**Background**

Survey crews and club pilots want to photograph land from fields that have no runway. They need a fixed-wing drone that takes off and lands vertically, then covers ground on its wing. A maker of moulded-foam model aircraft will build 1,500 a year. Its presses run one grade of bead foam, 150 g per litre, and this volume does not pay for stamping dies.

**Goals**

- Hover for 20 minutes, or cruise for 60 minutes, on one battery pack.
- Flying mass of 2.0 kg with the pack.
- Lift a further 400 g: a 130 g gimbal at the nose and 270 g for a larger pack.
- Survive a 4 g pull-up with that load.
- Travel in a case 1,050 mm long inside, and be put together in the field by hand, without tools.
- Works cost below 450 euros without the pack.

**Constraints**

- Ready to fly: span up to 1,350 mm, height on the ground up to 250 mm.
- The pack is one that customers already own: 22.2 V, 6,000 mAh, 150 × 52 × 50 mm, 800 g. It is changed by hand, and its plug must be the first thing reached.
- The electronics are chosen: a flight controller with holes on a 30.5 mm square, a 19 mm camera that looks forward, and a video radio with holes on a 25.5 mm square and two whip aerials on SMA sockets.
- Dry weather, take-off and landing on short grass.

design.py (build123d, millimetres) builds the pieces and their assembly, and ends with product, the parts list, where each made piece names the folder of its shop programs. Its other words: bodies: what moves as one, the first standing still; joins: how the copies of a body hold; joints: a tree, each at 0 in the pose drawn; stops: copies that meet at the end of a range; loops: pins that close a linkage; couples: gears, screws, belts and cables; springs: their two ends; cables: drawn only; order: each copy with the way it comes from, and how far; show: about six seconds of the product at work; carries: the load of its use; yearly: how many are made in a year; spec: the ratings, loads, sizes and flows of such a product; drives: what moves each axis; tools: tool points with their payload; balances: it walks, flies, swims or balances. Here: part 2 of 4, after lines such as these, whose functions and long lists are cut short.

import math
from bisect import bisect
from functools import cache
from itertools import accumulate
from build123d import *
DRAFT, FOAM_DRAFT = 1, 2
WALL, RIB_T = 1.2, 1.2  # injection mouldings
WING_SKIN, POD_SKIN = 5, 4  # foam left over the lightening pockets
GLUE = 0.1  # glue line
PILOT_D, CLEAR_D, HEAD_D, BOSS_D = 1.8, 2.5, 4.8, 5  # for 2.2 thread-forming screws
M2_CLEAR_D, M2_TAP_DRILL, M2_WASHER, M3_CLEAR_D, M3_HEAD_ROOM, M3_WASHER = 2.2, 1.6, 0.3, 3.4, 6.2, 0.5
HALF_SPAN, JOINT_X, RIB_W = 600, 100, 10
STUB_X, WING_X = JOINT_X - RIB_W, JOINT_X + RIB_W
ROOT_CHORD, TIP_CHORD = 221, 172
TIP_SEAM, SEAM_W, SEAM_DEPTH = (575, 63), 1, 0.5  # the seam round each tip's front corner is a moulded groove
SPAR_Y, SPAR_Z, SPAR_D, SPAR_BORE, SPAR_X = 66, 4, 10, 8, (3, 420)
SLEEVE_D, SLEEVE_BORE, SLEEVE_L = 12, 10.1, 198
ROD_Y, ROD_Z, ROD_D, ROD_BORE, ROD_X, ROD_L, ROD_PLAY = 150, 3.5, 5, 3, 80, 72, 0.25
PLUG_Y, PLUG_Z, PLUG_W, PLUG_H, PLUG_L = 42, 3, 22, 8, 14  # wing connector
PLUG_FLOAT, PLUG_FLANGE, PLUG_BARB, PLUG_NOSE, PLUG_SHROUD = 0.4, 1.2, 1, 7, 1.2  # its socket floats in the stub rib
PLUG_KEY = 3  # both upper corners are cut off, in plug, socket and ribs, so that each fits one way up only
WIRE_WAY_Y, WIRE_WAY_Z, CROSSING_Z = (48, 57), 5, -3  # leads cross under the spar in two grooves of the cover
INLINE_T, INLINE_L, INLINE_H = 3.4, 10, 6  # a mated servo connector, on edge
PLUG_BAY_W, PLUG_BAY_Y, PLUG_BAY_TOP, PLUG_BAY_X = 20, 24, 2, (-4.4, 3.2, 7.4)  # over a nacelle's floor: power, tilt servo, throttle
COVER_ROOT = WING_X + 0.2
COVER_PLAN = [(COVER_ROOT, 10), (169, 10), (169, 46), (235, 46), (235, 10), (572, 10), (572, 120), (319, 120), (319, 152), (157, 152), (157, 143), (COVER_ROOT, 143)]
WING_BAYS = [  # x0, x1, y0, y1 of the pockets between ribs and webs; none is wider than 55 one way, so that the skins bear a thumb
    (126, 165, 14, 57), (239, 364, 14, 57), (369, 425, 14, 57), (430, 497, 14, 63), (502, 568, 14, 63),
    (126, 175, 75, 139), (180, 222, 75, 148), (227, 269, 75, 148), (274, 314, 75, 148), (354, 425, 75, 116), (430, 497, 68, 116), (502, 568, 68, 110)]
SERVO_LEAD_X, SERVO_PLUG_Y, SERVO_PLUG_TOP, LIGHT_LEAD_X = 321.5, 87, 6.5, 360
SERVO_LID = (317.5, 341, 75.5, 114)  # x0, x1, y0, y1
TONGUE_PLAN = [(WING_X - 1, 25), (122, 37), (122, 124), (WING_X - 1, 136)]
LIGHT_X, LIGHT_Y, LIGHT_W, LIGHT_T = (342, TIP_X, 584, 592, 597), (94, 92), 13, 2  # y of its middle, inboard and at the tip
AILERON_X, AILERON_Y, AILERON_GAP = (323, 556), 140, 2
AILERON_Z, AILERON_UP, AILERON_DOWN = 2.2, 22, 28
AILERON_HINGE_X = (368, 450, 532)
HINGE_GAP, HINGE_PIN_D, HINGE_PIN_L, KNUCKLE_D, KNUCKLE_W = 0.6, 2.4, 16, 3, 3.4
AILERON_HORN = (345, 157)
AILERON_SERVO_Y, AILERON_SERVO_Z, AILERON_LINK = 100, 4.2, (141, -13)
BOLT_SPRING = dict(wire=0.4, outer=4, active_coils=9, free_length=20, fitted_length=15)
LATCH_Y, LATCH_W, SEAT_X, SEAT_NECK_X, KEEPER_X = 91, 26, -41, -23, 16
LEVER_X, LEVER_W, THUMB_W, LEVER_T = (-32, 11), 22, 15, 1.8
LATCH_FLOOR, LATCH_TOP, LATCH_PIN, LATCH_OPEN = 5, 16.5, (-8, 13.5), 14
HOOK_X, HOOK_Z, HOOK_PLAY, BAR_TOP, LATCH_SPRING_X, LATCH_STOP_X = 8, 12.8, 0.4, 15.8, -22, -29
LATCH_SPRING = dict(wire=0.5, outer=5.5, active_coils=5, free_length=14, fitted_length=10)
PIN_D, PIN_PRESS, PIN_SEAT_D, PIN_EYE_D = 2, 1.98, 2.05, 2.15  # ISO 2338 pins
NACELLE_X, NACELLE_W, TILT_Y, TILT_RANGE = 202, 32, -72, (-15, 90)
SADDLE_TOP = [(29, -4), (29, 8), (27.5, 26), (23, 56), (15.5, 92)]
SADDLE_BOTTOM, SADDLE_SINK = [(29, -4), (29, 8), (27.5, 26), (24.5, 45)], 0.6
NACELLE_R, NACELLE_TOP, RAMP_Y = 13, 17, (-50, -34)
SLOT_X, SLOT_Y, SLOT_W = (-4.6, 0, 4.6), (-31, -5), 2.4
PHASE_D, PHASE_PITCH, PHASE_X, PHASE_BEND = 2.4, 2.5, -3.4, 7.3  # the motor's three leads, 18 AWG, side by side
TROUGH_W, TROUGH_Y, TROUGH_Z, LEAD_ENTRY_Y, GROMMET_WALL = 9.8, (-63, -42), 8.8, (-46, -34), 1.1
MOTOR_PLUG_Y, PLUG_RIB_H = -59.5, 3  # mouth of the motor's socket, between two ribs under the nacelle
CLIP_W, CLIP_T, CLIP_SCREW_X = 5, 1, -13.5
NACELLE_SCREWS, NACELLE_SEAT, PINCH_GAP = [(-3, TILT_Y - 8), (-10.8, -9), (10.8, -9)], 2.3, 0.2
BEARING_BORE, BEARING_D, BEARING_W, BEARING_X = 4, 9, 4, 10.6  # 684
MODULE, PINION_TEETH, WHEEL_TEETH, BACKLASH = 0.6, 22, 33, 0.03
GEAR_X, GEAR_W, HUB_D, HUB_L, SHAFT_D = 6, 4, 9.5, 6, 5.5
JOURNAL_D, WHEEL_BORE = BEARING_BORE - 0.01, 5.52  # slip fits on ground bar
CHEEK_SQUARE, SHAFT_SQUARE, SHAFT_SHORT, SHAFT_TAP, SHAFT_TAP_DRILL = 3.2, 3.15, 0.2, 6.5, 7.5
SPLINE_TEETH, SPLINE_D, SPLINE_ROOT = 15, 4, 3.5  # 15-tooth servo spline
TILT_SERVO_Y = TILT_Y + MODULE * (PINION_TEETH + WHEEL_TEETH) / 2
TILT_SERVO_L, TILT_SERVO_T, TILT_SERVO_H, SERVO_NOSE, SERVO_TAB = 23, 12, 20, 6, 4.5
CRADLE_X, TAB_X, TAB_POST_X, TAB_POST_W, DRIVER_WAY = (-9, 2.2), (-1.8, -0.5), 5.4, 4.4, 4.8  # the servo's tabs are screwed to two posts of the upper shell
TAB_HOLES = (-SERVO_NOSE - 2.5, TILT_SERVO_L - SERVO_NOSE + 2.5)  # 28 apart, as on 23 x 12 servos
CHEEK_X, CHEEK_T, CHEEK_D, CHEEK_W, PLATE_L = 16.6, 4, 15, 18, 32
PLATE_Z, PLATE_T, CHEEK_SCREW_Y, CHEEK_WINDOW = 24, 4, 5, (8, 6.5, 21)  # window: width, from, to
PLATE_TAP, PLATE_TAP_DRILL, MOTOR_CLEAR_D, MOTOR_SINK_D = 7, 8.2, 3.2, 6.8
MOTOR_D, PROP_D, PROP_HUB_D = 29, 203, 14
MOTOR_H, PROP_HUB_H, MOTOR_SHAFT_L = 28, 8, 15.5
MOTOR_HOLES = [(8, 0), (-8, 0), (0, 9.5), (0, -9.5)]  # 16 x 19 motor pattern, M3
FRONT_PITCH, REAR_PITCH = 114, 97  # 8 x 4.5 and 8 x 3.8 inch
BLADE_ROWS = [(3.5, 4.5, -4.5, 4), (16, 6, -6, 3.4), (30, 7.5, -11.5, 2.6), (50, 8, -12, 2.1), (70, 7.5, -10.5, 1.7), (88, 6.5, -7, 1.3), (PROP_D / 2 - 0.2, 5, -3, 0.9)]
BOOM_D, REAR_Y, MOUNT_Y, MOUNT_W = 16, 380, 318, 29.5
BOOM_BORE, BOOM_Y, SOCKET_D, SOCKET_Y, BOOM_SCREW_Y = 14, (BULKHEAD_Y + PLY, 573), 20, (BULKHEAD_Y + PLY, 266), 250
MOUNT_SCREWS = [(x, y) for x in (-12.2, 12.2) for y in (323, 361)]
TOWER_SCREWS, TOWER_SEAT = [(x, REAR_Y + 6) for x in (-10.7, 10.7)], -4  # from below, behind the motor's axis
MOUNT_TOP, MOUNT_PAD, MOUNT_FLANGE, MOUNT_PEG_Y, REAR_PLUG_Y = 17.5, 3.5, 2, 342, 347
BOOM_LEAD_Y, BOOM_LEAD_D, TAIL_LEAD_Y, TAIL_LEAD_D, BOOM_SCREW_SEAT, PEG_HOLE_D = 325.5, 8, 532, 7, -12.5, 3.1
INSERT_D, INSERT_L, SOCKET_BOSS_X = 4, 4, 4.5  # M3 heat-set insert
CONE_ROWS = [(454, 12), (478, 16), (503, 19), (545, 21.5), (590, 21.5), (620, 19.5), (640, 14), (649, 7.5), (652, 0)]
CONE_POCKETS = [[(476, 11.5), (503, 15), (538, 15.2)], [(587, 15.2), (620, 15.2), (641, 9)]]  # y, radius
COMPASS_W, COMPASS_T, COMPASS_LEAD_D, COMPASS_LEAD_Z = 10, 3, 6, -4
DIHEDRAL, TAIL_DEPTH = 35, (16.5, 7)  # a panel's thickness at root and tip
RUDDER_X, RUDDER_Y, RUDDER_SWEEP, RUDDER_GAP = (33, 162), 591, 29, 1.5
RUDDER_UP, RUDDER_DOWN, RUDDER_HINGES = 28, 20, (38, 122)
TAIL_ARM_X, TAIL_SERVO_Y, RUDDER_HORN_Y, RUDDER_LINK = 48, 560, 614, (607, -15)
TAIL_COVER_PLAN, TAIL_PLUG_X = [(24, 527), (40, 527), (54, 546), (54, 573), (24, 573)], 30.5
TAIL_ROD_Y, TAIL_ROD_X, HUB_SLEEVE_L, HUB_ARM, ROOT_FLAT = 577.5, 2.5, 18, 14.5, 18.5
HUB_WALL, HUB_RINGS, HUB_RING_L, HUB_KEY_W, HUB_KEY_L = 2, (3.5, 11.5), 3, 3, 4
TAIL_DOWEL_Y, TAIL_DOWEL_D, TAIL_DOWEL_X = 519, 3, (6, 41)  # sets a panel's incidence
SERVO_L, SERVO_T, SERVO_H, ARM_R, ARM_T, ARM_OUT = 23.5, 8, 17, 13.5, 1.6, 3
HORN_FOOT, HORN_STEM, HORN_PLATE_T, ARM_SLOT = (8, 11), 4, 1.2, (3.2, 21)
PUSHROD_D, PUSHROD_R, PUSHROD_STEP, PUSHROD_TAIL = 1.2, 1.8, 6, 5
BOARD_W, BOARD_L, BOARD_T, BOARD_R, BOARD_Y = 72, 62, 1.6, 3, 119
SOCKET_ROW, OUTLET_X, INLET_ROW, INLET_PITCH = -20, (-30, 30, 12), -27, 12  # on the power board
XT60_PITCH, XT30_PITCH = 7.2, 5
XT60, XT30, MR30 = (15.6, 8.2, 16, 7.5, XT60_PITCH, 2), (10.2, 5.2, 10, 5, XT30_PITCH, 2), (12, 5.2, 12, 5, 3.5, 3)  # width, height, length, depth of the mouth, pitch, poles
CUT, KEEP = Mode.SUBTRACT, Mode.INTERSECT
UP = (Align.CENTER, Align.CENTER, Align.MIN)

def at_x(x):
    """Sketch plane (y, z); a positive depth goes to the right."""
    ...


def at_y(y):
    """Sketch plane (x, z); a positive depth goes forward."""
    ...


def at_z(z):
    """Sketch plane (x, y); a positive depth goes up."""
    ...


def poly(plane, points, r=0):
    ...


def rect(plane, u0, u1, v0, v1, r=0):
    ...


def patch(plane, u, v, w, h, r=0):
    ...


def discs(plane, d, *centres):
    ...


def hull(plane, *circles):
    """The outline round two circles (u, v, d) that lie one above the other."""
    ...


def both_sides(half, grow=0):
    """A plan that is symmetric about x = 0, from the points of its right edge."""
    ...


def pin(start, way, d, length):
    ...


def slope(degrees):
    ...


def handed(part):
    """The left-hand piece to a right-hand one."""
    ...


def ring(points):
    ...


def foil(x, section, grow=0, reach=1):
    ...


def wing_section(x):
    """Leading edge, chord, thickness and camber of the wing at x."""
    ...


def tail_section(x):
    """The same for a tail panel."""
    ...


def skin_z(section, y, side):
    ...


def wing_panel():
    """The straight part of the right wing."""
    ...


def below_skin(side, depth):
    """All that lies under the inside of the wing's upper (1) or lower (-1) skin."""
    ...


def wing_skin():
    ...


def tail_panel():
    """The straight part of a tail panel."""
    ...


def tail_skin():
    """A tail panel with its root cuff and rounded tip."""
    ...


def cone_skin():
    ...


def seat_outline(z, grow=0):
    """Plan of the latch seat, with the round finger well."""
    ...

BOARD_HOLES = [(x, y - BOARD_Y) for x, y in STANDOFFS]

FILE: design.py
# ================================================================ wing joint
def latch_notch(way, grow=0):
    """The latch's notch through a root rib; it widens away from the joint."""
    with BuildPart() as notch:
        extrude(rect(at_x(JOINT_X), LATCH_Y - LATCH_W / 2 - 0.05 - grow, LATCH_Y + LATCH_W / 2 + 0.05 + grow, LATCH_FLOOR - grow, 30), amount=way * 25, taper=0.6 if grow < 0 else -0.6)
    return notch.part


PLUG_PLAY = {1: GLUE, -1: 2 * PLUG_FLOAT}  # the wing's plug is glued, the stub's socket floats
SOCKET_SEAT = PLUG_FLANGE + 0.1


def plug_outline(plane, u=0, v=0, grow=0):
    """The wing connector's keyed outline, grown all round."""
    w, h, key = PLUG_W / 2 + grow, PLUG_H / 2 + grow, PLUG_KEY + 2 * grow * slope(22.5) * math.sqrt(0.5)
    return poly(plane, [(u + y, v + z) for y, z in both_sides([(w, -h), (w, h - key), (w - key, h)])], 0.8)


def plug_window(way):
    with BuildPart() as window:
        extrude(plug_outline(at_x(JOINT_X + way * RIB_W), PLUG_Y, PLUG_Z, PLUG_PLAY[way] / 2), amount=-way * RIB_W, taper=-0.6)
    return window.part


def root_rib(way):
    """A tray of the wing's section, open toward the joint; way is 1 on the wing, -1 on the stub."""
    back, root, depth = JOINT_X + way * RIB_W, wing_section(JOINT_X), way * (RIB_W - WALL)
    floor = at_x(JOINT_X + depth)
    with BuildPart() as hollow:
        add(Solid.make_loft([foil(JOINT_X, root, 0.2 - WALL, 0.97), foil(JOINT_X + depth, wing_section(back), -WALL, 0.965)]))
        add(latch_notch(way, WALL), mode=CUT)
        extrude(discs(floor, SLEEVE_D + 3.4, (SPAR_Y, SPAR_Z)), amount=-depth, taper=DRAFT, mode=CUT)
        extrude(discs(floor, ROD_D + 3.4, (ROD_Y, ROD_Z)), amount=-depth, taper=DRAFT, mode=CUT)
        extrude(plug_outline(floor, PLUG_Y, PLUG_Z, (PLUG_PLAY[way] + 2.9) / 2), amount=-depth - SOCKET_SEAT * (way < 0), taper=0.6, mode=CUT)
        for y in (18, 124, 178):
            extrude(patch(floor, y, 4, RIB_T, 40), amount=-depth, taper=0.6, mode=CUT)
    with BuildPart() as rib:
        if way > 0:  # a tongue on the upper face spreads the latch's pull into the foam
            end = TONGUE_PLAN[1][0]
            add(Solid.make_loft([foil(JOINT_X, root, 0.25), foil(end + 0.5, wing_section(end), -0.05)]))
            with BuildPart(mode=Mode.PRIVATE) as waste:
                extrude(poly(at_z(0), TONGUE_PLAN), amount=30)
                add(Solid.make_loft([foil(WING_X - 2, wing_section(end), 0.05 - WALL, 0.8), foil(end + 1, wing_section(end), 0.25 - WALL, 0.8)]), mode=CUT)
            add(Solid.make_box(30, 260, 60, Plane((WING_X, -20, -25))) - waste.part, mode=CUT)
        else:
            add(Solid.make_loft([foil(JOINT_X, root, 0.25), foil(back, root, 0.05)]))
            extrude(discs(at_x(back), ROD_D + 3.4, (ROD_Y, ROD_Z)), amount=ROD_X - 1.8 - back, taper=0.6)
        add(hollow.part, mode=CUT)
        add(latch_notch(way), mode=CUT)
        extrude(discs(at_x(JOINT_X), (SPAR_D if way > 0 else SLEEVE_D) + 0.05, (SPAR_Y, SPAR_Z)), amount=way * RIB_W, taper=-0.7, mode=CUT)
        extrude(discs(at_x(JOINT_X if way > 0 else ROD_X - 0.4), ROD_D + (GLUE if way > 0 else ROD_PLAY), (ROD_Y, ROD_Z)), amount=JOINT_X - ROD_X + 1, taper=-0.7, mode=CUT)
        add(plug_window(way), mode=CUT)
    return rib.part


@cache
def make_right_wing_rib():
    return root_rib(1)


def make_left_wing_rib():
    return handed(make_right_wing_rib())


@cache
def make_right_stub_rib():
    return root_rib(-1)


def make_left_stub_rib():
    return handed(make_right_stub_rib())


def latch_pin_hole(d):
    return pin((LATCH_PIN[0], -20, LATCH_PIN[1]), (0, 1, 0), d, 40)


def seat_well():
    with BuildPart() as well:
        extrude(seat_outline(LATCH_TOP, -1.5), amount=LATCH_FLOOR + 1.5 - LATCH_TOP, taper=DRAFT)
    return well.part


def make_latch_seat():
    turn = math.radians(LATCH_OPEN)
    stop = LATCH_PIN[1] + (LATCH_TOP - LATCH_PIN[1]) / math.cos(turn) + (LATCH_STOP_X - LATCH_PIN[0]) * math.tan(turn)
    with BuildPart() as part:
        extrude(seat_outline(LATCH_TOP), amount=LATCH_FLOOR - LATCH_TOP, taper=DRAFT)
        add(seat_well(), mode=CUT)
        extrude(discs(at_z(LATCH_FLOOR + 1.5), 4, (LATCH_SPRING_X, 0)), amount=2, taper=5)
        # the pressed lever lands on a rib
        extrude(rect(at_z(stop), LATCH_STOP_X, LATCH_STOP_X + RIB_T, -4, 4), amount=LATCH_FLOOR + 1 - stop, taper=-DRAFT)
        add(latch_pin_hole(PIN_SEAT_D), mode=CUT)
    return part.part


def make_latch_lever():
    shoulder, half = SEAT_NECK_X + 3, LEVER_W / 2
    plan = [(LEVER_X[0], -THUMB_W / 2 + 3), (LEVER_X[0] + 3, 0.5 - THUMB_W / 2), (shoulder, 0.5 - THUMB_W / 2), (shoulder, -half), (LEVER_X[1], -half)]
    with BuildPart() as part:
        extrude(poly(at_z(LATCH_TOP), plan + [(x, -y) for x, y in plan[::-1]], 0.8), amount=LEVER_T, taper=3)
        for hand in (-1, 1):
            extrude(patch(at_z(LATCH_TOP), LATCH_PIN[0], hand * (half - 1.1), 7, 2), amount=LATCH_PIN[1] - 3 - LATCH_TOP, taper=DRAFT)
        extrude(rect(at_z(LATCH_TOP), HOOK_X, LEVER_X[1] - 0.1, 1 - half, half - 1), amount=HOOK_Z - LATCH_TOP, taper=0.6)
        chamfer(part.edges().filter_by(Axis.Y).filter_by_position(Axis.Z, HOOK_Z - 0.1, HOOK_Z + 0.1).sort_by(Axis.X)[-1], 2)
        extrude(discs(at_z(LATCH_TOP), 4, (LATCH_SPRING_X, 0)), amount=-1.5, taper=10)
        add(latch_pin_hole(PIN_EYE_D), mode=CUT)
        # a groove marks the hook end off from the end that is pressed
        extrude(patch(at_z(LATCH_TOP + LEVER_T), -2.5, 0, 1, 30), amount=-0.4, mode=CUT)
    return part.part


def keeper_room():
    inner, bar = LATCH_W / 2 - 1.5, HOOK_X - HOOK_PLAY
    with BuildPart() as room:
        for x0, x1 in ((-1, bar - 3), (bar, KEEPER_X - 1.5)):
            extrude(rect(at_z(LATCH_TOP + 1), x0, x1, -inner, inner), amount=LATCH_FLOOR + 0.5 - LATCH_TOP, taper=0.6)
        ramp = [(bar - 3.5, BAR_TOP - 2.5), (bar - 1, BAR_TOP), (bar + 1, BAR_TOP), (bar + 1, LATCH_TOP + 1), (bar - 3.5, LATCH_TOP + 1)]
        extrude(poly(at_y(0), ramp), amount=inner - 0.1, both=True)
    return room.part


def make_latch_keeper():
    with BuildPart() as part:
        extrude(rect(at_z(LATCH_TOP), 0, KEEPER_X, -LATCH_W / 2, LATCH_W / 2, 1), amount=LATCH_FLOOR - LATCH_TOP, taper=DRAFT)
        add(keeper_room(), mode=CUT)
    return part.part


# ================================================================ wing
def saddle_face(grow):
    """The wing's section under a nacelle, drawn straight across; about the nacelle's middle."""
    return Solid.extrude(Face(foil(-70, wing_section(NACELLE_X), grow)), (140, 0, 0))


def servo_pocket(plane, x, y, depth):
    """Room for a surface servo whose arm stands at x, y; the case lies inboard of it and forward."""
    top, back, front = x - ARM_OUT, y + SERVO_NOSE, y + SERVO_NOSE - SERVO_L
    with BuildPart() as room:
        extrude(rect(plane, top - SERVO_H - 0.15, top + 0.15, front - 0.15, back + 0.15), amount=depth, taper=-DRAFT)
        extrude(rect(plane, top - 5, top - 2.8, front - SERVO_TAB - 0.3, back + SERVO_TAB + 0.3), amount=depth, taper=-DRAFT)
        extrude(rect(plane, top - 4, x + 3.5, y - ARM_SLOT[1] / 2 - 0.3, y + ARM_SLOT[1] / 2 + 0.3), amount=depth, taper=-DRAFT)
    return room.part


def light_y(x):
    return LIGHT_Y[0] + (LIGHT_Y[1] - LIGHT_Y[0]) * (x - LIGHT_X[0]) / (LIGHT_X[-1] - LIGHT_X[0])


def light_strip(grow, above):
    """Follows the upper face; grow widens it for its groove."""
    rings = []
    for x in (LIGHT_X[0] - grow, *LIGHT_X[1:-1], LIGHT_X[-1] + grow):
        (y0, z0), (y1, z1) = ((y, skin_z(wing_section(x), y, 1)) for y in (light_y(x) - LIGHT_W / 2 - grow, light_y(x) + LIGHT_W / 2 + grow))
        rings.append(Wire.make_polygon([(x, y0, z0 - LIGHT_T), (x, y1, z1 - LIGHT_T), (x, y1 + grow, z1 + above), (x, y0 - grow, z0 + above)]))
    return Solid.make_loft(rings, ruled=True)


def cover_plug(depth, grow=0):
    """The cover's drafted outline, from below up to that depth under the skin."""
    plan = poly(at_z(4), [(x - 2 if grow and x == COVER_ROOT else x, y) for x, y in COVER_PLAN])
    with BuildPart() as plug:
        extrude(offset(plan, grow, kind=Kind.INTERSECTION, mode=Mode.PRIVATE) if grow else plan, amount=-35, taper=-DRAFT)
        add(below_skin(-1, depth), mode=KEEP)
    return plug.part


@cache
def wing_bays():
    """Lightening pockets; the cover is glued to every rib and web between them."""
    with BuildPart() as bays:
        for x0, x1, y0, y1 in WING_BAYS:
            extrude(rect(at_z(16), x0, x1, y0, y1), amount=-35, taper=-DRAFT)
        add(below_skin(1, WING_SKIN), mode=KEEP)
    return bays.part


@cache
def wing_channels():
    """Lightening pockets, spar channel, wire ways, connector bays and servo pocket, all open below."""
    def rise(x0, x1, y0, y1, top):
        extrude(rect(at_z(top), x0, x1, y0, y1), amount=-top - 20, taper=-DRAFT)

    seat, left, right = SPAR_D / 2 + 0.05, NACELLE_X - PLUG_BAY_W / 2, NACELLE_X + PLUG_BAY_W / 2
    with BuildPart() as room:
        add(cover_plug(WING_SKIN + 0.05, 0.15))
        add(wing_bays())
        with BuildSketch(at_x(WING_X - 2)):
            add(hull(Plane.XY, (SPAR_Y, SPAR_Z, 2 * seat), (SPAR_Y, SPAR_Z - 12, 2 * seat + 0.4)))
        extrude(amount=SPAR_X[1] + 2.5 - WING_X)
        rise(WING_X - 2, 130, PLUG_Y - PLUG_W / 2 - 0.5, WIRE_WAY_Y[1], PLUG_Z + PLUG_H / 2 + 0.3)
        rise(160, 245, *WIRE_WAY_Y, WIRE_WAY_Z)
        extrude(poly(at_z(PLUG_BAY_TOP), [(left, -2), (right, -2), (right, 53), (left - 10, 53), (left, 38)]), amount=-22, taper=-DRAFT)
        rise(SERVO_LEAD_X - 4, SERVO_LEAD_X + 3, 54, 74, 1.5)
        rise(SERVO_LEAD_X - 2.5, SERVO_LEAD_X + 4.5, 73, SERVO_PLUG_Y + 13, SERVO_PLUG_TOP)
        rise(LIGHT_LEAD_X - 4, LIGHT_LEAD_X + 3, 54, 80, 1.5)
        add(servo_pocket(at_z(AILERON_SERVO_Z + SERVO_T / 2 + 0.05), AILERON_HORN[0], AILERON_SERVO_Y, -25))
    return room.part


def hinge_pin(place, way, length=HINGE_PIN_L + 0.5):
    """The hole for a hinge point's fixed (-1) or moving (1) half."""
    return pin((0, 0, 0), (0, way, 0), HINGE_PIN_D + GLUE, length).moved(place)


def hinge_notch(place, way):
    """Room for the knuckle, drafted up and down from the hinge."""
    with BuildPart() as notch:
        extrude(rect(at_z(0), -KNUCKLE_W / 2 - 0.4, KNUCKLE_W / 2 + 0.4, -way, way * 2.6), amount=14, both=True, taper=-FOAM_DRAFT)
    return notch.part.moved(place)


AILERON_HINGES = [Pos(x, AILERON_Y, AILERON_Z) for x in AILERON_HINGE_X]


def wing_rod_hole():
    return pin((WING_X - 1, ROD_Y, ROD_Z), (1, 0, 0), ROD_D + GLUE, ROD_X + ROD_L - WING_X + 1.5)


def tip_seam():
    x, y = TIP_SEAM
    line = [(x, -2), (x + SEAM_W, -2), (x + SEAM_W, y - SEAM_W), (HALF_SPAN, y - SEAM_W), (HALF_SPAN, y), (x, y)]
    with BuildPart() as seam:
        extrude(poly(at_z(3), line), amount=12, taper=-DRAFT)
        add(wing_skin().moved(Pos(0, 0, -SEAM_DEPTH)), mode=CUT)
    return seam.part


@cache
def make_right_wing():
    with BuildPart() as lands:  # shallow seats for the nacelle's saddles
        extrude(poly(at_z(0), both_sides(SADDLE_TOP, 0.15)), amount=25, taper=-DRAFT)
        extrude(poly(at_z(0), both_sides(SADDLE_BOTTOM, 0.15)), amount=-20, taper=-DRAFT)
        add(saddle_face(-SADDLE_SINK - 0.05), mode=CUT)
    with BuildPart() as tongue:
        extrude(poly(at_z(0), [(x + 0.3, y) for x, y in TONGUE_PLAN]), amount=25, taper=-DRAFT)
        add(Solid.extrude(Face(foil(JOINT_X, wing_section(TONGUE_PLAN[1][0]), -WALL, 0.8)), (40, 0, 0)), mode=CUT)
    with BuildPart() as part:
        add(wing_skin())
        add(lands.part.moved(Pos(NACELLE_X, 0, 0)), mode=CUT)
        add(tongue.part, mode=CUT)
        extrude(rect(at_z(LATCH_FLOOR - 0.05), JOINT_X, JOINT_X + KEEPER_X, LATCH_Y - LATCH_W / 2, LATCH_Y + LATCH_W / 2), amount=20, taper=-DRAFT, mode=CUT)
        add(wing_channels(), mode=CUT)
        extrude(rect(at_z(-1), NACELLE_X - 5, NACELLE_X + 5, -1, 6), amount=15, taper=-DRAFT, mode=CUT)
        add(wing_rod_hole(), mode=CUT)
        add(light_strip(0.15, 3), mode=CUT)
        add(tip_seam(), mode=CUT)
        extrude(discs(at_z(2), 4, (LIGHT_LEAD_X, light_y(LIGHT_LEAD_X))), amount=15, taper=-DRAFT, mode=CUT)
        extrude(rect(at_z(0), *AILERON_X, AILERON_Y - HINGE_GAP, ROOT_CHORD), amount=16, both=True, taper=-FOAM_DRAFT, mode=CUT)
        for place in AILERON_HINGES:
            add(hinge_notch(Pos(0, 0, -AILERON_Z) * place, -1), mode=CUT)
            add(hinge_pin(place, -1), mode=CUT)
    return part.part


def make_left_wing():
    return handed(make_right_wing())


def lid_plug(grow=0):
    """The drafted outline of the lid under an aileron servo."""
    x0, x1, y0, y1 = SERVO_LID
    with BuildPart() as plug:
        extrude(rect(at_z(4), x0 - grow, x1 + grow, y0 - grow, y1 + grow, 2), amount=-35, taper=-DRAFT)
    return plug.part


@cache
def lower_skin():
    with BuildPart() as skin:
        add(wing_panel())
        add(cover_plug(WING_SKIN), mode=KEEP)
    return skin.part


@cache
def make_right_wing_cover():
    with BuildPart() as part:
        add(lower_skin())
        add(lid_plug(0.15), mode=CUT)
        extrude(rect(at_z(4), SERVO_LID[1] - 1, AILERON_HORN[0] + 2.5, AILERON_SERVO_Y - ARM_SLOT[1] / 2, AILERON_SERVO_Y + ARM_SLOT[1] / 2), amount=-15, taper=-DRAFT, mode=CUT)
        for x in (SERVO_LEAD_X, LIGHT_LEAD_X):
            extrude(patch(at_z(CROSSING_Z), x, SPAR_Y - 3, 6, 28), amount=4, taper=-FOAM_DRAFT, mode=CUT)
    return part.part


@cache
def make_right_servo_lid():
    """It ends inboard of the arm, so that it comes off with the pushrod hooked on."""
    with BuildPart() as part:
        add(lower_skin())
        add(lid_plug(), mode=KEEP)
        split(bisect_by=at_z(AILERON_SERVO_Z - SERVO_T / 2 - 0.05), keep=Keep.BOTTOM)
    return part.part


def make_left_servo_lid():
    return handed(make_right_servo_lid())


def make_left_wing_cover():
    return handed(make_right_wing_cover())


def horn_seats(section, y):
    """Heights of the flats under a horn's foot and under its backplate."""
    return [round(skin_z(section, y + HORN_FOOT[1] / 2, side) - side * 0.3, 1) for side in (-1, 1)]


def horn_slot(x, y, seats):
    with BuildPart() as slot:
        extrude(patch(at_z(seats[0]), x, y, ARM_T + GLUE, HORN_STEM + GLUE), amount=seats[1] - seats[0], taper=-DRAFT)
    return slot.part


def horn_room(x, y, seats):
    with BuildPart() as room:
        for z, way in zip(seats, (-1, 1)):
            extrude(patch(at_z(z), x, y, HORN_FOOT[0] + 0.3, HORN_FOOT[1] + 0.3, 1.5), amount=way * 5, taper=-FOAM_DRAFT)
        add(horn_slot(x, y, seats))
    return room.part


def bevelled(up, down):
    """What is left of a control surface behind its hinge, which lies along x."""
    nose = [(HINGE_GAP, 0), (HINGE_GAP + 15 * slope(down), -15), (90, -15), (90, 15), (HINGE_GAP + 15 * slope(up), 15)]
    with BuildPart() as room:
        extrude(poly(at_x(-30), nose), amount=300)
    return room.part


AILERON_SEATS = horn_seats(wing_section(AILERON_HORN[0]), AILERON_HORN[1])
AILERON_PARTING = Plane((0, AILERON_Y + HINGE_GAP, AILERON_Z), (1, 0, 0), (0, math.sin(math.radians(3)), math.cos(math.radians(3))))


@cache
def make_right_aileron():
    x0, x1, lean = AILERON_X[0] + AILERON_GAP, AILERON_X[1] - AILERON_GAP, 16 * slope(FOAM_DRAFT)
    ends = [(x0, 0), (x0 + lean, -16), (x1 - lean, -16), (x1, 0), (x1 - lean, 16), (x0 + lean, 16)]
    with BuildPart() as part:
        add(wing_panel())
        extrude(AILERON_PARTING.location * poly(at_y(80), ends), amount=100, dir=-AILERON_PARTING.y_dir, mode=KEEP)
        add(bevelled(AILERON_UP, AILERON_DOWN).moved(Pos(AILERON_X[0], AILERON_Y, AILERON_Z)), mode=KEEP)
        add(horn_room(*AILERON_HORN, AILERON_SEATS), mode=CUT)
        for place in AILERON_HINGES:
            add(hinge_notch(place, 1), mode=CUT)
            add(hinge_pin(place, 1), mode=CUT)
    return part.part


def make_left_aileron():
    return handed(make_right_aileron())


def pushrod_length():
    return math.dist((AILERON_SERVO_Y, AILERON_SERVO_Z - ARM_R), AILERON_LINK)


def make_pushrod():
    """Z-bent at both ends; the holes that it joins lie at y = 0 and at its length."""
    side, length = PUSHROD_STEP / 2, pushrod_length()
    with BuildPart() as part:
        with BuildLine() as path:
            FilletPolyline((-side, -PUSHROD_TAIL), (-side, 0), (side, 0), (side, length), (-side, length), (-side, length + PUSHROD_TAIL), radius=PUSHROD_R)
        sweep(discs(at_y(-PUSHROD_TAIL), PUSHROD_D, (-side, 0)), path.line)
    return part.part


# ================================================================ nacelle, about its middle plane
def nacelle_box(side, inset):
    """The upper (1) or lower (-1) half of the nacelle's body, or of the room in it."""
    r, top = NACELLE_R - inset, NACELLE_TOP - inset
    if side > 0:
        line = [(RAMP_Y[0], r), (RAMP_Y[1], top), *([(29, top), (29.3, 0)] if inset else [(36, top), (50, top - 3), (50, 0)])]
    else:
        line = [(10, -r), (18, 2 - r), (18.3, 0)] if inset else [(10, -r), (34, 6 - r), (34, 0)]
    with BuildPart() as box:
        with BuildSketch(at_x(0)) as outline:
            with BuildLine():
                RadiusArc((TILT_Y - r, 0), (TILT_Y, side * r), side * r)
                Polyline((TILT_Y, side * r), *line, (TILT_Y - r, 0))
            make_face()
            fillet([v for v in outline.vertices() if any(math.dist((v.X, v.Y), p) < 0.01 for p in line[:-2])], 12)
        extrude(amount=NACELLE_W, both=True)
        extrude(patch(at_z(0), 0, 0, NACELLE_W - 2 * inset, 300), amount=side * 25, taper=DRAFT, mode=KEEP)
        last = line[-1][0] - 0.5
        fillet([e for e in box.edges() if abs(e.center().X) > 10 and abs(e.center().Z) > 0.1 and e.center().Y < last], 2.5 - inset)
    return box.part


TROUGH_X = (PHASE_X - TROUGH_W / 2, PHASE_X + TROUGH_W / 2)
TAB_SCREW_Y = [TILT_SERVO_Y + y for y in TAB_HOLES]


@cache
def nacelle_room(side):
    """The hollow of a half shell, with its bearing seats, servo cradle and screw bosses left standing."""
    rise, servo = side * 20, (TILT_SERVO_Y - SERVO_NOSE, TILT_SERVO_Y - SERVO_NOSE + TILT_SERVO_L)
    boss = BOSS_D if side > 0 else HEAD_D + 2.4
    with BuildPart() as room:
        add(nacelle_box(side, WALL))
        for hand in (-1, 1):
            extrude(rect(at_z(0), hand * (BEARING_X + 1.3), hand * NACELLE_W, TILT_Y - 14, TILT_Y + BEARING_D / 2 + 1.3), amount=rise, taper=-0.6, mode=CUT)
        for x in CRADLE_X:
            extrude(rect(at_z(0), x - 0.5, x + 0.5, servo[0] - 2.5, servo[1] + 3), amount=rise, taper=-0.6, mode=CUT)
        if side > 0:  # floor and ends of the trough for the motor's leads; the cradle's ribs are its sides
            extrude(rect(at_z(TROUGH_Z - WALL), TROUGH_X[0] - WALL, TROUGH_X[1] + WALL, TROUGH_Y[0] - WALL, TROUGH_Y[1] + WALL, 0.6), amount=rise, taper=-DRAFT, mode=CUT)
        for x, y in NACELLE_SCREWS:  # each boss runs on into the nearest wall
            reach = (0, -10) if y < TILT_Y else (math.copysign(10, x), 0)
            with BuildSketch(at_z(0)):
                with Locations((x + reach[0] / 2, y + reach[1] / 2)):
                    SlotCenterToCenter(10, boss, rotation=90 * (y < TILT_Y))
            extrude(amount=rise, taper=-0.6, mode=CUT)
        extrude(rect(at_z(0), CRADLE_X[0] - 2, CRADLE_X[1] + 2, servo[0] - 0.05, servo[1] + 0.05), amount=side * TILT_SERVO_T / 2)
        for y in TAB_SCREW_Y:  # above, a way through the wall for each tab screw and its driver; below, room for its post
            if side > 0:
                extrude(rect(at_z(0), -NACELLE_W / 2 - 1, TAB_X[0], y - DRIVER_WAY / 2, y + DRIVER_WAY / 2), amount=DRIVER_WAY / 2)
            else:
                extrude(rect(at_z(0), TAB_X[0], TAB_POST_X, y - TAB_POST_W, y + TAB_POST_W), amount=-TAB_POST_W / 2 - 0.4)
        extrude(discs(at_x(0), BEARING_D, (TILT_Y, 0)), amount=BEARING_X + BEARING_W + 0.1, both=True)
        extrude(discs(at_x(0), BEARING_D - 1.2, (TILT_Y, 0)), amount=NACELLE_W / 2 + 1, both=True)
        if side < 0:  # the rim is relieved round the shaft, so that the front screw pinches both bearings
            extrude(rect(at_z(0), -NACELLE_W, NACELLE_W, TILT_Y - 3 * NACELLE_R, TILT_SERVO_Y + 2), amount=-PINCH_GAP)
    return room.part


def nacelle_shell(side):
    with BuildPart() as half:
        add(saddle_face(WALL - SADDLE_SINK))
        extrude(poly(at_z(0), both_sides(SADDLE_TOP if side > 0 else SADDLE_BOTTOM), 3), amount=side * 25, taper=DRAFT, mode=KEEP)
        add(nacelle_box(side, 0))
        add(saddle_face(-SADDLE_SINK), mode=CUT)
        add(nacelle_room(side), mode=CUT)
    return half.part

def tab_posts():
    """They hang from the roof to just below the split, with a flat seat for each of the servo's tabs."""
    with BuildPart() as posts:
        for y in TAB_SCREW_Y:
            extrude(rect(at_z(-TAB_POST_W / 2), TAB_X[1], TAB_POST_X, y - TAB_POST_W / 2, y + TAB_POST_W / 2), amount=2 * NACELLE_R, taper=-0.5)
        add(nacelle_box(1, WALL / 2) + nacelle_box(-1, WALL / 2), mode=KEEP)
        extrude(rect(at_z(0), TAB_X[0], TAB_X[1], TILT_Y, 0), amount=TILT_SERVO_T / 2, both=True, mode=CUT)
    return posts.part


def nacelle_top_moulding():
    with BuildPart() as part:
        add(nacelle_shell(1))
        add(tab_posts())
        with BuildSketch(at_z(NACELLE_TOP - WALL - 0.2)):
            with Locations(*[(x, sum(SLOT_Y) / 2) for x in SLOT_X]):
                SlotOverall(SLOT_Y[1] - SLOT_Y[0], SLOT_W, rotation=90)
        extrude(amount=3, mode=CUT)
        # the loop of the motor's leads dips into a closed trough when it leans back, and touches nothing
        extrude(rect(at_z(TROUGH_Z), *TROUGH_X, *TROUGH_Y, 1), amount=10, taper=-DRAFT, mode=CUT)
        extrude(discs(at_z(0), PILOT_D + 0.1, *NACELLE_SCREWS[:1]), amount=7.8, taper=0.8, mode=CUT)
        extrude(discs(at_z(0), PILOT_D + 0.1, *NACELLE_SCREWS[1:]), amount=13, taper=0.7, mode=CUT)
    return part.part


def make_nacelle_top():
    with BuildPart() as part:
        add(nacelle_top_moulding())
        extrude(discs(at_x(TAB_X[0]), PILOT_D, *[(y, 0) for y in TAB_SCREW_Y]), amount=TAB_POST_X + 1 - TAB_X[0], mode=CUT)
    return part.part


def make_nacelle_bottom():
    with BuildPart() as part:
        add(nacelle_shell(-1))
        for hand in (-1, 1):
            extrude(patch(at_z(-NACELLE_R), PHASE_X + hand * (MR30[0] + RIB_T + GLUE) / 2, MOTOR_PLUG_Y + MR30[2] / 2, RIB_T, MR30[2] - 2), amount=-PLUG_RIB_H, taper=DRAFT)
        extrude(discs(at_z(-NACELLE_SEAT), HEAD_D - 0.2, *NACELLE_SCREWS), amount=-15, taper=-0.6, mode=CUT)
        extrude(discs(at_z(0), CLEAR_D, *NACELLE_SCREWS), amount=-NACELLE_SEAT, mode=CUT)
        extrude(rect(at_z(WALL + 0.2 - NACELLE_R), *TROUGH_X, *LEAD_ENTRY_Y, 2), amount=-3, taper=-DRAFT, mode=CUT)
    return part.part


def gear_outline(teeth):
    """Involute teeth of 20 degrees, the first on +x."""
    pitch, angle = MODULE * teeth / 2, math.radians(20)
    base, root, tip = pitch * math.cos(angle), pitch - 1.25 * MODULE, pitch + MODULE

    def half(r):
        roll = math.acos(min(base / r, 1))
        return (math.pi * MODULE / 2 - BACKLASH) / (2 * pitch) + math.tan(angle) - angle - math.tan(roll) + roll

    def at(r, turn):
        return r * math.cos(turn), r * math.sin(turn)

    with BuildSketch() as outline:
        with BuildLine():
            for k in range(teeth):
                middle, step = 2 * math.pi * k / teeth, 2 * math.pi / teeth
                for hand in (-1, 1):
                    Spline(*[at(r, middle + hand * half(r)) for r in (root + (tip - root) * i / 5 for i in range(6))])
                ThreePointArc(*[at(tip, middle + hand * half(tip)) for hand in (-1, 0, 1)])
                ThreePointArc(at(root, middle + half(root)), at(root, middle + step / 2), at(root, middle + step - half(root)))
        make_face()
    return outline.sketch


def spline_outline(grow=0):
    return [(((SPLINE_ROOT if k % 2 else SPLINE_D) / 2 + grow) * math.cos(math.pi * k / SPLINE_TEETH),
             ((SPLINE_ROOT if k % 2 else SPLINE_D) / 2 + grow) * math.sin(math.pi * k / SPLINE_TEETH)) for k in range(2 * SPLINE_TEETH)]


def make_pinion():
    with BuildPart() as part:
        extrude(gear_outline(PINION_TEETH), amount=GEAR_W)
        extrude(poly(at_z(0), spline_outline(0.01)), amount=GEAR_W, mode=CUT)
    return part.part


def make_tilt_wheel():
    with BuildPart() as part:
        extrude(gear_outline(WHEEL_TEETH), amount=GEAR_W)
        extrude(discs(at_z(0), HUB_D), amount=-HUB_L)
        chamfer(part.faces().sort_by(Axis.Z)[0].edges(), 0.3)
        extrude(discs(at_z(-HUB_L), WHEEL_BORE), amount=HUB_L + GEAR_W, mode=CUT)
        add(pin((-HUB_D, 0, -HUB_L / 2), (1, 0, 0), PIN_PRESS, 2 * HUB_D), mode=CUT)
    return part.part


CHEEK_OUT, WHEEL_PIN_X = CHEEK_X + CHEEK_T, GEAR_X - HUB_L / 2
SHAFT_END = CHEEK_OUT - SHAFT_SHORT


def make_tilt_shaft():
    """A square at each end keys a cheek; the end screw draws cheek, spacer and inner ring against the shoulder."""
    with BuildPart() as part:
        extrude(discs(at_z(0), SHAFT_D), amount=BEARING_X)
        extrude(discs(at_z(0), JOURNAL_D), amount=SHAFT_END)
        chamfer(part.faces().sort_by(Axis.Z)[-1].edge(), 0.3)
        with BuildSketch(at_z(SHAFT_END)):
            Circle(SHAFT_D / 2)
            Rectangle(SHAFT_SQUARE, SHAFT_SQUARE, mode=CUT)
        extrude(amount=-CHEEK_T, mode=CUT)
        extrude(discs(at_z(SHAFT_END), 2), amount=-SHAFT_TAP, mode=CUT)
        extrude(discs(at_z(SHAFT_END), M2_TAP_DRILL), amount=-SHAFT_TAP_DRILL, mode=CUT)
        mirror(about=Plane.XY)
        add(pin((-SHAFT_D, 0, WHEEL_PIN_X), (1, 0, 0), PIN_D, 2 * SHAFT_D), mode=CUT)
    return part.part


CHEEK_SCREWS = [(y, PLATE_Z + PLATE_T / 2) for y in (-CHEEK_SCREW_Y, CHEEK_SCREW_Y)]


def cheek_outline():
    """Flat, with y up from the tilt axis."""
    top = PLATE_Z + PLATE_T + 1.5
    with BuildSketch() as outline:
        with BuildLine():
            CenterArc((0, 0), CHEEK_D / 2, 180, 180)
            Polyline((CHEEK_D / 2, 0), (CHEEK_W / 2, top), (-CHEEK_W / 2, top), (-CHEEK_D / 2, 0))
        make_face()
        fillet(outline.vertices().group_by(Axis.Y)[-1], 3)
        width, low, high = CHEEK_WINDOW
        with Locations((0, (low + high) / 2)):
            SlotOverall(high - low, width, rotation=90, mode=CUT)
    return outline.sketch


def make_cheek():
    with BuildPart() as part:
        extrude(cheek_outline(), amount=CHEEK_T)
        extrude(patch(at_z(0), 0, 0, CHEEK_SQUARE, CHEEK_SQUARE), amount=CHEEK_T, mode=CUT)
        extrude(discs(at_z(0), M2_CLEAR_D, *CHEEK_SCREWS), amount=CHEEK_T, mode=CUT)
    return part.part


def plate_outline():
    with BuildSketch() as outline:
        RectangleRounded(2 * CHEEK_X, PLATE_L, 4)
        Circle(3.5, mode=CUT)
        with GridLocations(20, 21.5, 2, 2):
            Circle(3.2, mode=CUT)
    return outline.sketch


def make_motor_plate():
    with BuildPart() as part:
        extrude(plate_outline(), amount=PLATE_T)
        with Locations(Plane.XY.rotated((180, 0, 0))):
            with Locations(*MOTOR_HOLES):
                CounterSinkHole(MOTOR_CLEAR_D / 2, MOTOR_SINK_D / 2, counter_sink_angle=90)
        for hand in (-1, 1):
            for y in (-CHEEK_SCREW_Y, CHEEK_SCREW_Y):
                add(pin((hand * CHEEK_X, y, PLATE_T / 2), (-hand, 0, 0), 2, PLATE_TAP), mode=CUT)
                add(pin((hand * CHEEK_X, y, PLATE_T / 2), (-hand, 0, 0), M2_TAP_DRILL, PLATE_TAP_DRILL), mode=CUT)
        extrude(discs(at_z(0), 2, (CLIP_SCREW_X, 0)), amount=PLATE_T, mode=CUT)
    return part.part


# ================================================================ boom, rear mount and tail
PANEL_WAYS = [(hand * math.cos(math.radians(DIHEDRAL)), 0, math.sin(math.radians(DIHEDRAL))) for hand in (-1, 1)]
BOOM_HOLES = [(BOOM_SCREW_Y, (0, 0, -1), PEG_HOLE_D), (BOOM_LEAD_Y, (0, 0, 1), BOOM_LEAD_D), (MOUNT_PEG_Y, (0, 0, -1), PEG_HOLE_D),
              *[(y, way, d) for way in PANEL_WAYS for y, d in ((TAIL_DOWEL_Y, TAIL_DOWEL_D + GLUE), (TAIL_LEAD_Y, TAIL_LEAD_D))]]


def make_boom():
    """Its holes and its notch are cut in one jig; they clock socket, mount, hub and both panels while the epoxy cures."""
    with BuildPart() as part:
        extrude(discs(at_y(BOOM_Y[0]), BOOM_D), amount=BOOM_Y[0] - BOOM_Y[1])
        extrude(discs(at_y(BOOM_Y[0]), BOOM_BORE), amount=BOOM_Y[0] - BOOM_Y[1], mode=CUT)
        for y, way, d in BOOM_HOLES:
            add(pin((0, y, 0), way, d, BOOM_D), mode=CUT)
        extrude(patch(at_y(BOOM_Y[1]), 0, BOOM_D / 2, HUB_KEY_W + GLUE, 4), amount=HUB_KEY_L + 0.5, mode=CUT)
    return part.part


SOCKET_BORE = BOOM_D + GLUE


def socket_moulding():
    start, length = SOCKET_Y[0] + 2, SOCKET_Y[1] - SOCKET_Y[0] - 2
    with BuildPart() as part:
        extrude(discs(at_y(SOCKET_Y[0]), 28), amount=-2, taper=DRAFT)
        extrude(discs(at_y(start), SOCKET_D), amount=-length, taper=0.55)
        extrude(patch(at_y(start), 0, 0, 26, 1.8), amount=-40, taper=0.55)
        extrude(rect(at_y(start), -SOCKET_BOSS_X, SOCKET_BOSS_X, BOOM_SCREW_SEAT - (BOOM_SCREW_Y - start) * slope(0.55), -6), amount=start - BOOM_SCREW_Y - 5, taper=0.55)
        extrude(discs(at_y(SOCKET_Y[1]), 15.4), amount=length + 2, taper=0.55, mode=CUT)
    return part.part


def make_boom_socket():
    with BuildPart() as part:
        add(socket_moulding())
        extrude(discs(at_y(SOCKET_Y[1]), SOCKET_BORE), amount=SOCKET_Y[1] - SOCKET_Y[0], mode=CUT)
        add(pin((0, BOOM_SCREW_Y, 0), (0, 0, -1), INSERT_D, SOCKET_D), mode=CUT)
    return part.part


def mount_outline(z, half, d, front):
    with BuildSketch(at_z(z)) as plan:
        with Locations((0, (front + REAR_Y - (half > d / 2 - 1) * 13) / 2)):
            RectangleRounded(2 * half, REAR_Y - (half > d / 2 - 1) * 13 - front, 2.5)
        with Locations((0, REAR_Y)):
            Circle(d / 2)
    return plan.sketch


MOUNT_BOX, MOUNT_TOWER = BOOM_D / 2 + 0.2 + WALL, MOTOR_D + 1
REAR_MOTOR_SCREWS = [(x, REAR_Y + y) for x, y in MOTOR_HOLES]


def boom_seat():
    return pin((0, MOUNT_Y - 1, 0), (0, 1, 0), SOCKET_BORE, REAR_Y + MOUNT_TOWER / 2 + 2 - MOUNT_Y)


def mount_room():
    half, front = MOUNT_BOX - WALL, MOUNT_Y + WALL + 0.2
    with BuildPart() as room:
        extrude(rect(at_z(0), -half, half, front, REAR_Y - MOUNT_TOWER / 2 + 0.5, 1), amount=MOUNT_TOP - WALL, taper=DRAFT)
        extrude(rect(at_z(0), -half, half, front, REAR_Y - 8, 1), amount=MOUNT_TOP - MOUNT_PAD, taper=DRAFT)
        extrude(discs(at_z(0), MOUNT_TOWER - 2 * WALL, (0, REAR_Y)), amount=MOUNT_TOP - MOUNT_PAD, taper=DRAFT)
        extrude(discs(at_z(0), BOSS_D, *TOWER_SCREWS), amount=MOUNT_TOP, taper=-DRAFT, mode=CUT)
        add(boom_seat())
    return room.part


def make_mount_top():
    """Screwed face to face on the cap, ahead of the motor and under it, behind its axis."""
    with BuildPart() as part:
        extrude(mount_outline(0, MOUNT_W / 2, MOUNT_TOWER + 0.2, MOUNT_Y), amount=MOUNT_FLANGE, taper=DRAFT)
        extrude(mount_outline(0, MOUNT_BOX, MOUNT_TOWER, MOUNT_Y + 0.2), amount=MOUNT_TOP, taper=DRAFT)
        add(mount_room(), mode=CUT)
        extrude(discs(at_z(0), CLEAR_D, *MOUNT_SCREWS), amount=MOUNT_FLANGE, mode=CUT)
        extrude(discs(at_z(0), PILOT_D - 0.05, *TOWER_SCREWS), amount=7, taper=-0.6, mode=CUT)
        extrude(discs(at_z(7), CLEAR_D, *TOWER_SCREWS), amount=MOUNT_TOP - 7, taper=-0.6, mode=CUT)
        extrude(discs(at_z(MOUNT_TOP), 3.3, *REAR_MOTOR_SCREWS), amount=-MOUNT_PAD, mode=CUT)
        extrude(discs(at_z(MOUNT_TOP), 7, (0, REAR_Y)), amount=-MOUNT_PAD, mode=CUT)
        extrude(rect(at_z(MOUNT_TOP), -4.5, 4.5, REAR_Y - MOTOR_D / 2 - MR30[0] - 2, REAR_Y - MOTOR_D / 2 - 1, 1.5), amount=-WALL, mode=CUT)
    return part.part


def make_mount_cap():
    """Bonded under the boom along its whole length."""
    with BuildPart() as part:
        add(pin((0, MOUNT_Y - 1, 0), (0, 1, 0), BOOM_D + 2 * WALL, 100))
        extrude(patch(at_z(0), 0, REAR_Y - 20, 60, 120), amount=-MOUNT_FLANGE)
        extrude(mount_outline(0, MOUNT_W / 2, MOUNT_TOWER + 0.2, MOUNT_Y), amount=-12, taper=DRAFT, mode=KEEP)
        for x, y, floor in [(x, y, floor) for screws, floor in ((MOUNT_SCREWS, -7.5), (TOWER_SCREWS, TOWER_SEAT)) for x, y in screws if x > 0]:
            with BuildSketch(at_z(-1)):
                with Locations((0, y)):
                    SlotCenterToCenter(2 * x, 4.9)
            extrude(amount=floor + 1, taper=DRAFT)
        add(boom_seat(), mode=CUT)
        extrude(discs(at_z(-BOOM_D / 2 - 0.5), PEG_HOLE_D - GLUE, (0, MOUNT_PEG_Y)), amount=1.8)
        extrude(discs(at_z(0), PILOT_D, *MOUNT_SCREWS), amount=-8, mode=CUT)
        extrude(discs(at_z(0), CLEAR_D, *TOWER_SCREWS), amount=TOWER_SEAT, mode=CUT)
    return part.part


HUB_HALF, HUB_ARMS = ROD_D / 2 + GLUE + HUB_WALL, [Rot(0, -turn, 0) for turn in (DIHEDRAL, 180 - DIHEDRAL)]


def hub_moulding():
    end, well = BOOM_Y[1], HUB_HALF - HUB_WALL
    with BuildPart() as part:
        extrude(discs(at_y(end), BOOM_D + 3.6), amount=HUB_SLEEVE_L, taper=0.6)
        extrude(discs(at_y(end), BOOM_D + 3.6), amount=-2, taper=DRAFT)
        for arm in HUB_ARMS:
            extrude(arm * rect(at_y(end), 0.5, HUB_ARM, -HUB_HALF, HUB_HALF), amount=end - TAIL_ROD_Y - HUB_HALF, taper=DRAFT)
        for arm in HUB_ARMS:  # wells for the epoxy, inside and between the two rings
            for x0, x1 in ((-1, HUB_RINGS[0]), (HUB_RINGS[0] + HUB_RING_L, HUB_RINGS[1])):
                extrude(arm * rect(at_y(TAIL_ROD_Y - well), x0, x1, -well, well), amount=-2 * HUB_HALF, taper=-0.6, mode=CUT)
        extrude(discs(at_y(end), BOOM_D + 0.05), amount=HUB_SLEEVE_L, taper=-0.6, mode=CUT)
        extrude(patch(at_y(end), 0, BOOM_D / 2, HUB_KEY_W, BOOM_D - BOOM_BORE), amount=HUB_KEY_L, taper=0.6)
        extrude(discs(at_y(end), COMPASS_LEAD_D, (0, COMPASS_LEAD_Z)), amount=-2 * HUB_HALF - 1, taper=-DRAFT, mode=CUT)
    return part.part


def make_tail_hub():
    """Keyed to the boom; each panel's rod is bonded through two closed rings."""
    with BuildPart() as part:
        add(hub_moulding())
        for way in PANEL_WAYS:
            add(pin(Vector(way) * TAIL_ROD_X + Vector(0, TAIL_ROD_Y, 0), way, ROD_D + GLUE, HUB_ARM), mode=CUT)
    return part.part


def cone_room():
    end, bore, sleeve, arms = BOOM_Y[1], BOOM_D / 2 + GLUE, BOOM_D / 2 + 1.9, HUB_ARM + 1
    with BuildPart() as room:
        with BuildSketch():
            Polygon((0, CONE_ROWS[0][0] - 2), (bore, CONE_ROWS[0][0] - 2), (bore, end - HUB_SLEEVE_L - 0.3), (sleeve, end - HUB_SLEEVE_L - 0.2), (sleeve, end - 0.5), (arms, end - 0.2),
                    (arms, TAIL_ROD_Y + HUB_HALF + 0.5), (0, TAIL_ROD_Y + HUB_HALF + 1), align=None)
            for rows in CONE_POCKETS:
                Polygon((0, rows[0][0] - 0.5), *[(r, y) for y, r in rows], (0, rows[-1][0] + 0.2), align=None)
            add(rect(Plane.XY, 0, BOOM_D / 2, TAIL_ROD_Y, CONE_POCKETS[1][0][0]))
        revolve(axis=Axis.Y)
    return room.part


@cache
def cone_half():
    with BuildPart() as half:
        add(cone_skin())
        add(cone_room(), mode=CUT)
        split(bisect_by=Plane.XY)
    return half.part


CONE_HOLES = [(y, way, d) for way in PANEL_WAYS for y, d in ((TAIL_ROD_Y, ROD_D + GLUE), (TAIL_DOWEL_Y, TAIL_DOWEL_D + GLUE), (TAIL_LEAD_Y, TAIL_LEAD_D))]


def cone_top_moulding():
    with BuildPart() as part:
        add(cone_half())
        for arm in HUB_ARMS:
            extrude(arm * patch(at_x(ROOT_FLAT), TAIL_ROD_Y, 0, 400, 24), amount=5, mode=CUT)
    return part.part


def make_cone_top():
    with BuildPart() as part:
        add(cone_top_moulding())
        for y, way, d in CONE_HOLES:
            add(pin((0, y, 0), way, d, 30), mode=CUT)
    return part.part


def make_cone_bottom():
    with BuildPart() as part:
        add(cone_half())
        mirror(about=Plane.XY, mode=Mode.REPLACE)
    return part.part


RUDDER_AXIS = Pos(RUDDER_X[0], RUDDER_Y, 0) * Rot(0, 0, RUDDER_SWEEP)
RUDDER_HINGE_PLACES = [RUDDER_AXIS * Pos(s, 0, 0) for s in RUDDER_HINGES]
RUDDER_SEATS = horn_seats(tail_section(TAIL_ARM_X), RUDDER_HORN_Y)


def panel_root():
    """The flat at a panel's root, with the holes for rod, dowel and servo plug."""
    with BuildPart() as root:
        extrude(patch(at_x(ROOT_FLAT + GLUE), TAIL_ROD_Y, 0, 400, 80), amount=-ROOT_FLAT)
        add(pin((0, TAIL_ROD_Y, 0), (1, 0, 0), ROD_D + GLUE, TAIL_ROD_X + ROD_L + 0.5))
        add(pin((0, TAIL_DOWEL_Y, 0), (1, 0, 0), TAIL_DOWEL_D + GLUE, TAIL_DOWEL_X[1] + 0.5))
        add(pin((0, TAIL_LEAD_Y, 0), (1, 0, 0), TAIL_LEAD_D, TAIL_PLUG_X - INLINE_L / 2 - 0.2))
    return root.part


def tail_cover_plug(grow=0):
    with BuildPart() as plug:
        plan = poly(at_z(SERVO_T / 2 + 0.05), TAIL_COVER_PLAN, 2)
        extrude(offset(plan, grow, mode=Mode.PRIVATE) if grow else plan, amount=40, taper=-FOAM_DRAFT)
    return plug.part


def tail_servo_room():
    with BuildPart() as room:
        add(servo_pocket(at_z(-SERVO_T / 2 - 0.05), TAIL_ARM_X, TAIL_SERVO_Y, SERVO_T + 1))
        extrude(rect(at_z(-SERVO_T / 2 - 0.05), TAIL_PLUG_X - INLINE_L / 2 - 0.5, TAIL_PLUG_X + INLINE_L / 2 + 5, TAIL_LEAD_Y - 3.8, TAIL_SERVO_Y + SERVO_NOSE - SERVO_L + 0.5, 1), amount=SERVO_T + 1, taper=-DRAFT)
        add(tail_cover_plug(0.15))
    return room.part


def tail_panel_moulding():
    front = [(x, RUDDER_Y + (x - RUDDER_X[0]) * slope(RUDDER_SWEEP) - HINGE_GAP / math.cos(math.radians(RUDDER_SWEEP))) for x in RUDDER_X]
    with BuildPart() as part:
        add(tail_skin())
        add(panel_root(), mode=CUT)
        add(tail_servo_room(), mode=CUT)
        extrude(patch(at_z(0), TAIL_ARM_X, TAIL_SERVO_Y, *ARM_SLOT), amount=12, both=True, taper=-DRAFT, mode=CUT)
        extrude(poly(at_z(0), [*front, (RUDDER_X[1], 720), (RUDDER_X[0], 720)]), amount=12, both=True, taper=-FOAM_DRAFT, mode=CUT)
        add([hinge_notch(place, -1) for place in RUDDER_HINGE_PLACES], mode=CUT)
    return part.part


def make_tail_panel():
    with BuildPart() as part:
        add(tail_panel_moulding())
        add([hinge_pin(place, -1) for place in RUDDER_HINGE_PLACES], mode=CUT)
    return part.part


def make_tail_servo_cover():
    with BuildPart() as part:
        add(tail_skin())
        add(tail_cover_plug(), mode=KEEP)
    return part.part


def ruddervator_moulding():
    with BuildPart() as span:
        extrude(rect(at_z(0), RUDDER_X[0] + RUDDER_GAP, RUDDER_X[1] - RUDDER_GAP, RUDDER_Y - 20, 720), amount=12, both=True, taper=FOAM_DRAFT)
    with BuildPart() as part:
        add(tail_panel())
        add(span.part, mode=KEEP)
        add(bevelled(RUDDER_UP, RUDDER_UP).moved(RUDDER_AXIS), mode=KEEP)
        add(horn_room(TAIL_ARM_X, RUDDER_HORN_Y, RUDDER_SEATS), mode=CUT)
        add([hinge_notch(place, 1) for place in RUDDER_HINGE_PLACES], mode=CUT)
    return part.part


def make_ruddervator():
    with BuildPart() as part:
        add(ruddervator_moulding())
        add([hinge_pin(place, 1) for place in RUDDER_HINGE_PLACES], mode=CUT)
    return part.part


def make_power_board():
    with BuildPart() as part:
        extrude(patch(at_z(0), 0, 0, BOARD_W, BOARD_L, BOARD_R), amount=BOARD_T)
        extrude(discs(at_z(0), 3.2, *BOARD_HOLES), amount=BOARD_T, mode=CUT)
        # the inlet's 12 AWG leads and the outlets' legs
        extrude(discs(at_z(0), 3.75, (-INLET_PITCH / 2, INLET_ROW), (INLET_PITCH / 2, INLET_ROW)), amount=BOARD_T, mode=CUT)
        extrude(discs(at_z(0), 1.8, *[(x + pole * XT30_PITCH / 2, SOCKET_ROW) for x in OUTLET_X for pole in (-1, 1)]), amount=BOARD_T, mode=CUT)
    return part.part


def tube(d, bore, length):
    with BuildPart() as part:
        Cylinder(d / 2, length, align=UP)
        Cylinder(bore / 2, length, align=UP, mode=CUT)
    return part.part


def make_latch_spring():
    return tube(LATCH_SPRING["outer"], LATCH_SPRING["outer"] - 2 * LATCH_SPRING["wire"], LATCH_SPRING["fitted_length"])


def make_bolt_spring():
    return tube(BOLT_SPRING["outer"], BOLT_SPRING["outer"] - 2 * BOLT_SPRING["wire"], BOLT_SPRING["fitted_length"])


# ================================================================ bought: motors, propellers, servos
def make_stator():
    """Base, bearing tube and twelve wound teeth of a 2314 outrunner; its leads leave toward +y."""
    with BuildPart() as part:
        extrude(discs(at_z(0), MOTOR_D - 0.5), amount=4.5)
        chamfer(part.edges().sort_by(Axis.Z)[0], 0.6)
        extrude(discs(at_z(0), 12), amount=21.5)
        with BuildSketch(at_z(7)):
            with PolarLocations(8, 12):
                Rectangle(5, 2.6)
            with PolarLocations(10.9, 12):
                Rectangle(1, 4.6)
        extrude(amount=14)
        extrude(discs(at_z(0), 4.05), amount=22, mode=CUT)
        extrude(discs(at_z(0), 8), amount=2.5, mode=CUT)
        extrude(discs(at_z(0), 3, *MOTOR_HOLES), amount=4.5, mode=CUT)
    return part.part


def make_bell():
    """Bell with its magnet ring, shaft, retaining collar and M5 propeller stud."""
    with BuildPart() as part:
        with BuildSketch(Plane.XZ):
            r = MOTOR_D / 2
            Polygon((0, 0.8), (3.5, 0.8), (3.5, 2.4), (2, 2.4), (2, 21.6), (4, 21.6), (4, 23.5), (r - 1.2, 23.5), (r - 1.2, 21), (11.9, 21), (11.9, 7), (r - 1.2, 7), (r - 1.2, 5.2), (r, 5.2),
                    (r, 24), (r - 2, 26), (6, 26), (5.5, MOTOR_H), (2.5, MOTOR_H), (2.5, MOTOR_H + MOTOR_SHAFT_L - 0.4), (2.1, MOTOR_H + MOTOR_SHAFT_L), (0, MOTOR_H + MOTOR_SHAFT_L), align=None)
        revolve(axis=Axis.Z)
        with BuildSketch(at_z(23.5)):
            with PolarLocations(9.4, 6):
                SlotOverall(6.4, 4.6, rotation=90)
        extrude(amount=3, mode=CUT)
    return part.part


def propeller(pitch, hand):
    """Two twisted blades along x; hand 1 turns anticlockwise from above."""
    sections = []
    for r, leading, trailing, thick in BLADE_ROWS:
        twist = min(math.atan(pitch / (2 * math.pi * r)), math.radians(min(r * 1.7, 33)))
        length, points = (leading - trailing) / math.cos(twist), []
        for k in range(-6, 7):
            share = (1 - math.cos(math.pi * k / 6)) / 2
            half = thick / 2 * math.sin(math.pi * k / 6) * (1.25 - 0.9 * share) + math.copysign(0.2 * share, k)
            along, up = leading / math.cos(twist) - share * length, half + 0.12 * length * share * (1 - share) * (r > 10)
            points.append((r, hand * (along * math.cos(twist) - up * math.sin(twist)), PROP_HUB_H / 2 + along * math.sin(twist) + up * math.cos(twist)))
        sections.append(ring(points))
    with BuildPart() as part:
        extrude(discs(at_z(0), PROP_HUB_D), amount=PROP_HUB_H)
        with PolarLocations(0, 2):
            add(Solid.make_loft(sections))
        extrude(discs(at_z(0), 5.05), amount=PROP_HUB_H, mode=CUT)
    return part.part


def make_left_propeller():
    return propeller(FRONT_PITCH, -1)


def make_right_propeller():
    return propeller(FRONT_PITCH, 1)


def make_rear_propeller():
    return propeller(REAR_PITCH, 1)


def make_tilt_servo():
    """About its output axis, which runs along x, with x as in the nacelle."""
    top = GEAR_X - 2.1
    with BuildPart() as part:
        extrude(rect(at_x(top), -SERVO_NOSE, TILT_SERVO_L - SERVO_NOSE, -TILT_SERVO_T / 2, TILT_SERVO_T / 2, 1), amount=2 - TILT_SERVO_H)
        extrude(discs(at_x(top), TILT_SERVO_T - 2), amount=1.7)
        extrude(rect(at_x(TAB_X[0]), -SERVO_NOSE - SERVO_TAB, TILT_SERVO_L - SERVO_NOSE + SERVO_TAB, -5.5, 5.5, 1.5), amount=TAB_X[1] - TAB_X[0])
        extrude(discs(at_x(TAB_X[0]), 2.3, *[(y, 0) for y in TAB_HOLES]), amount=TAB_X[1] - TAB_X[0], mode=CUT)
        extrude(discs(at_x(GEAR_X), 5.05), amount=-10, mode=CUT)
    return part.part
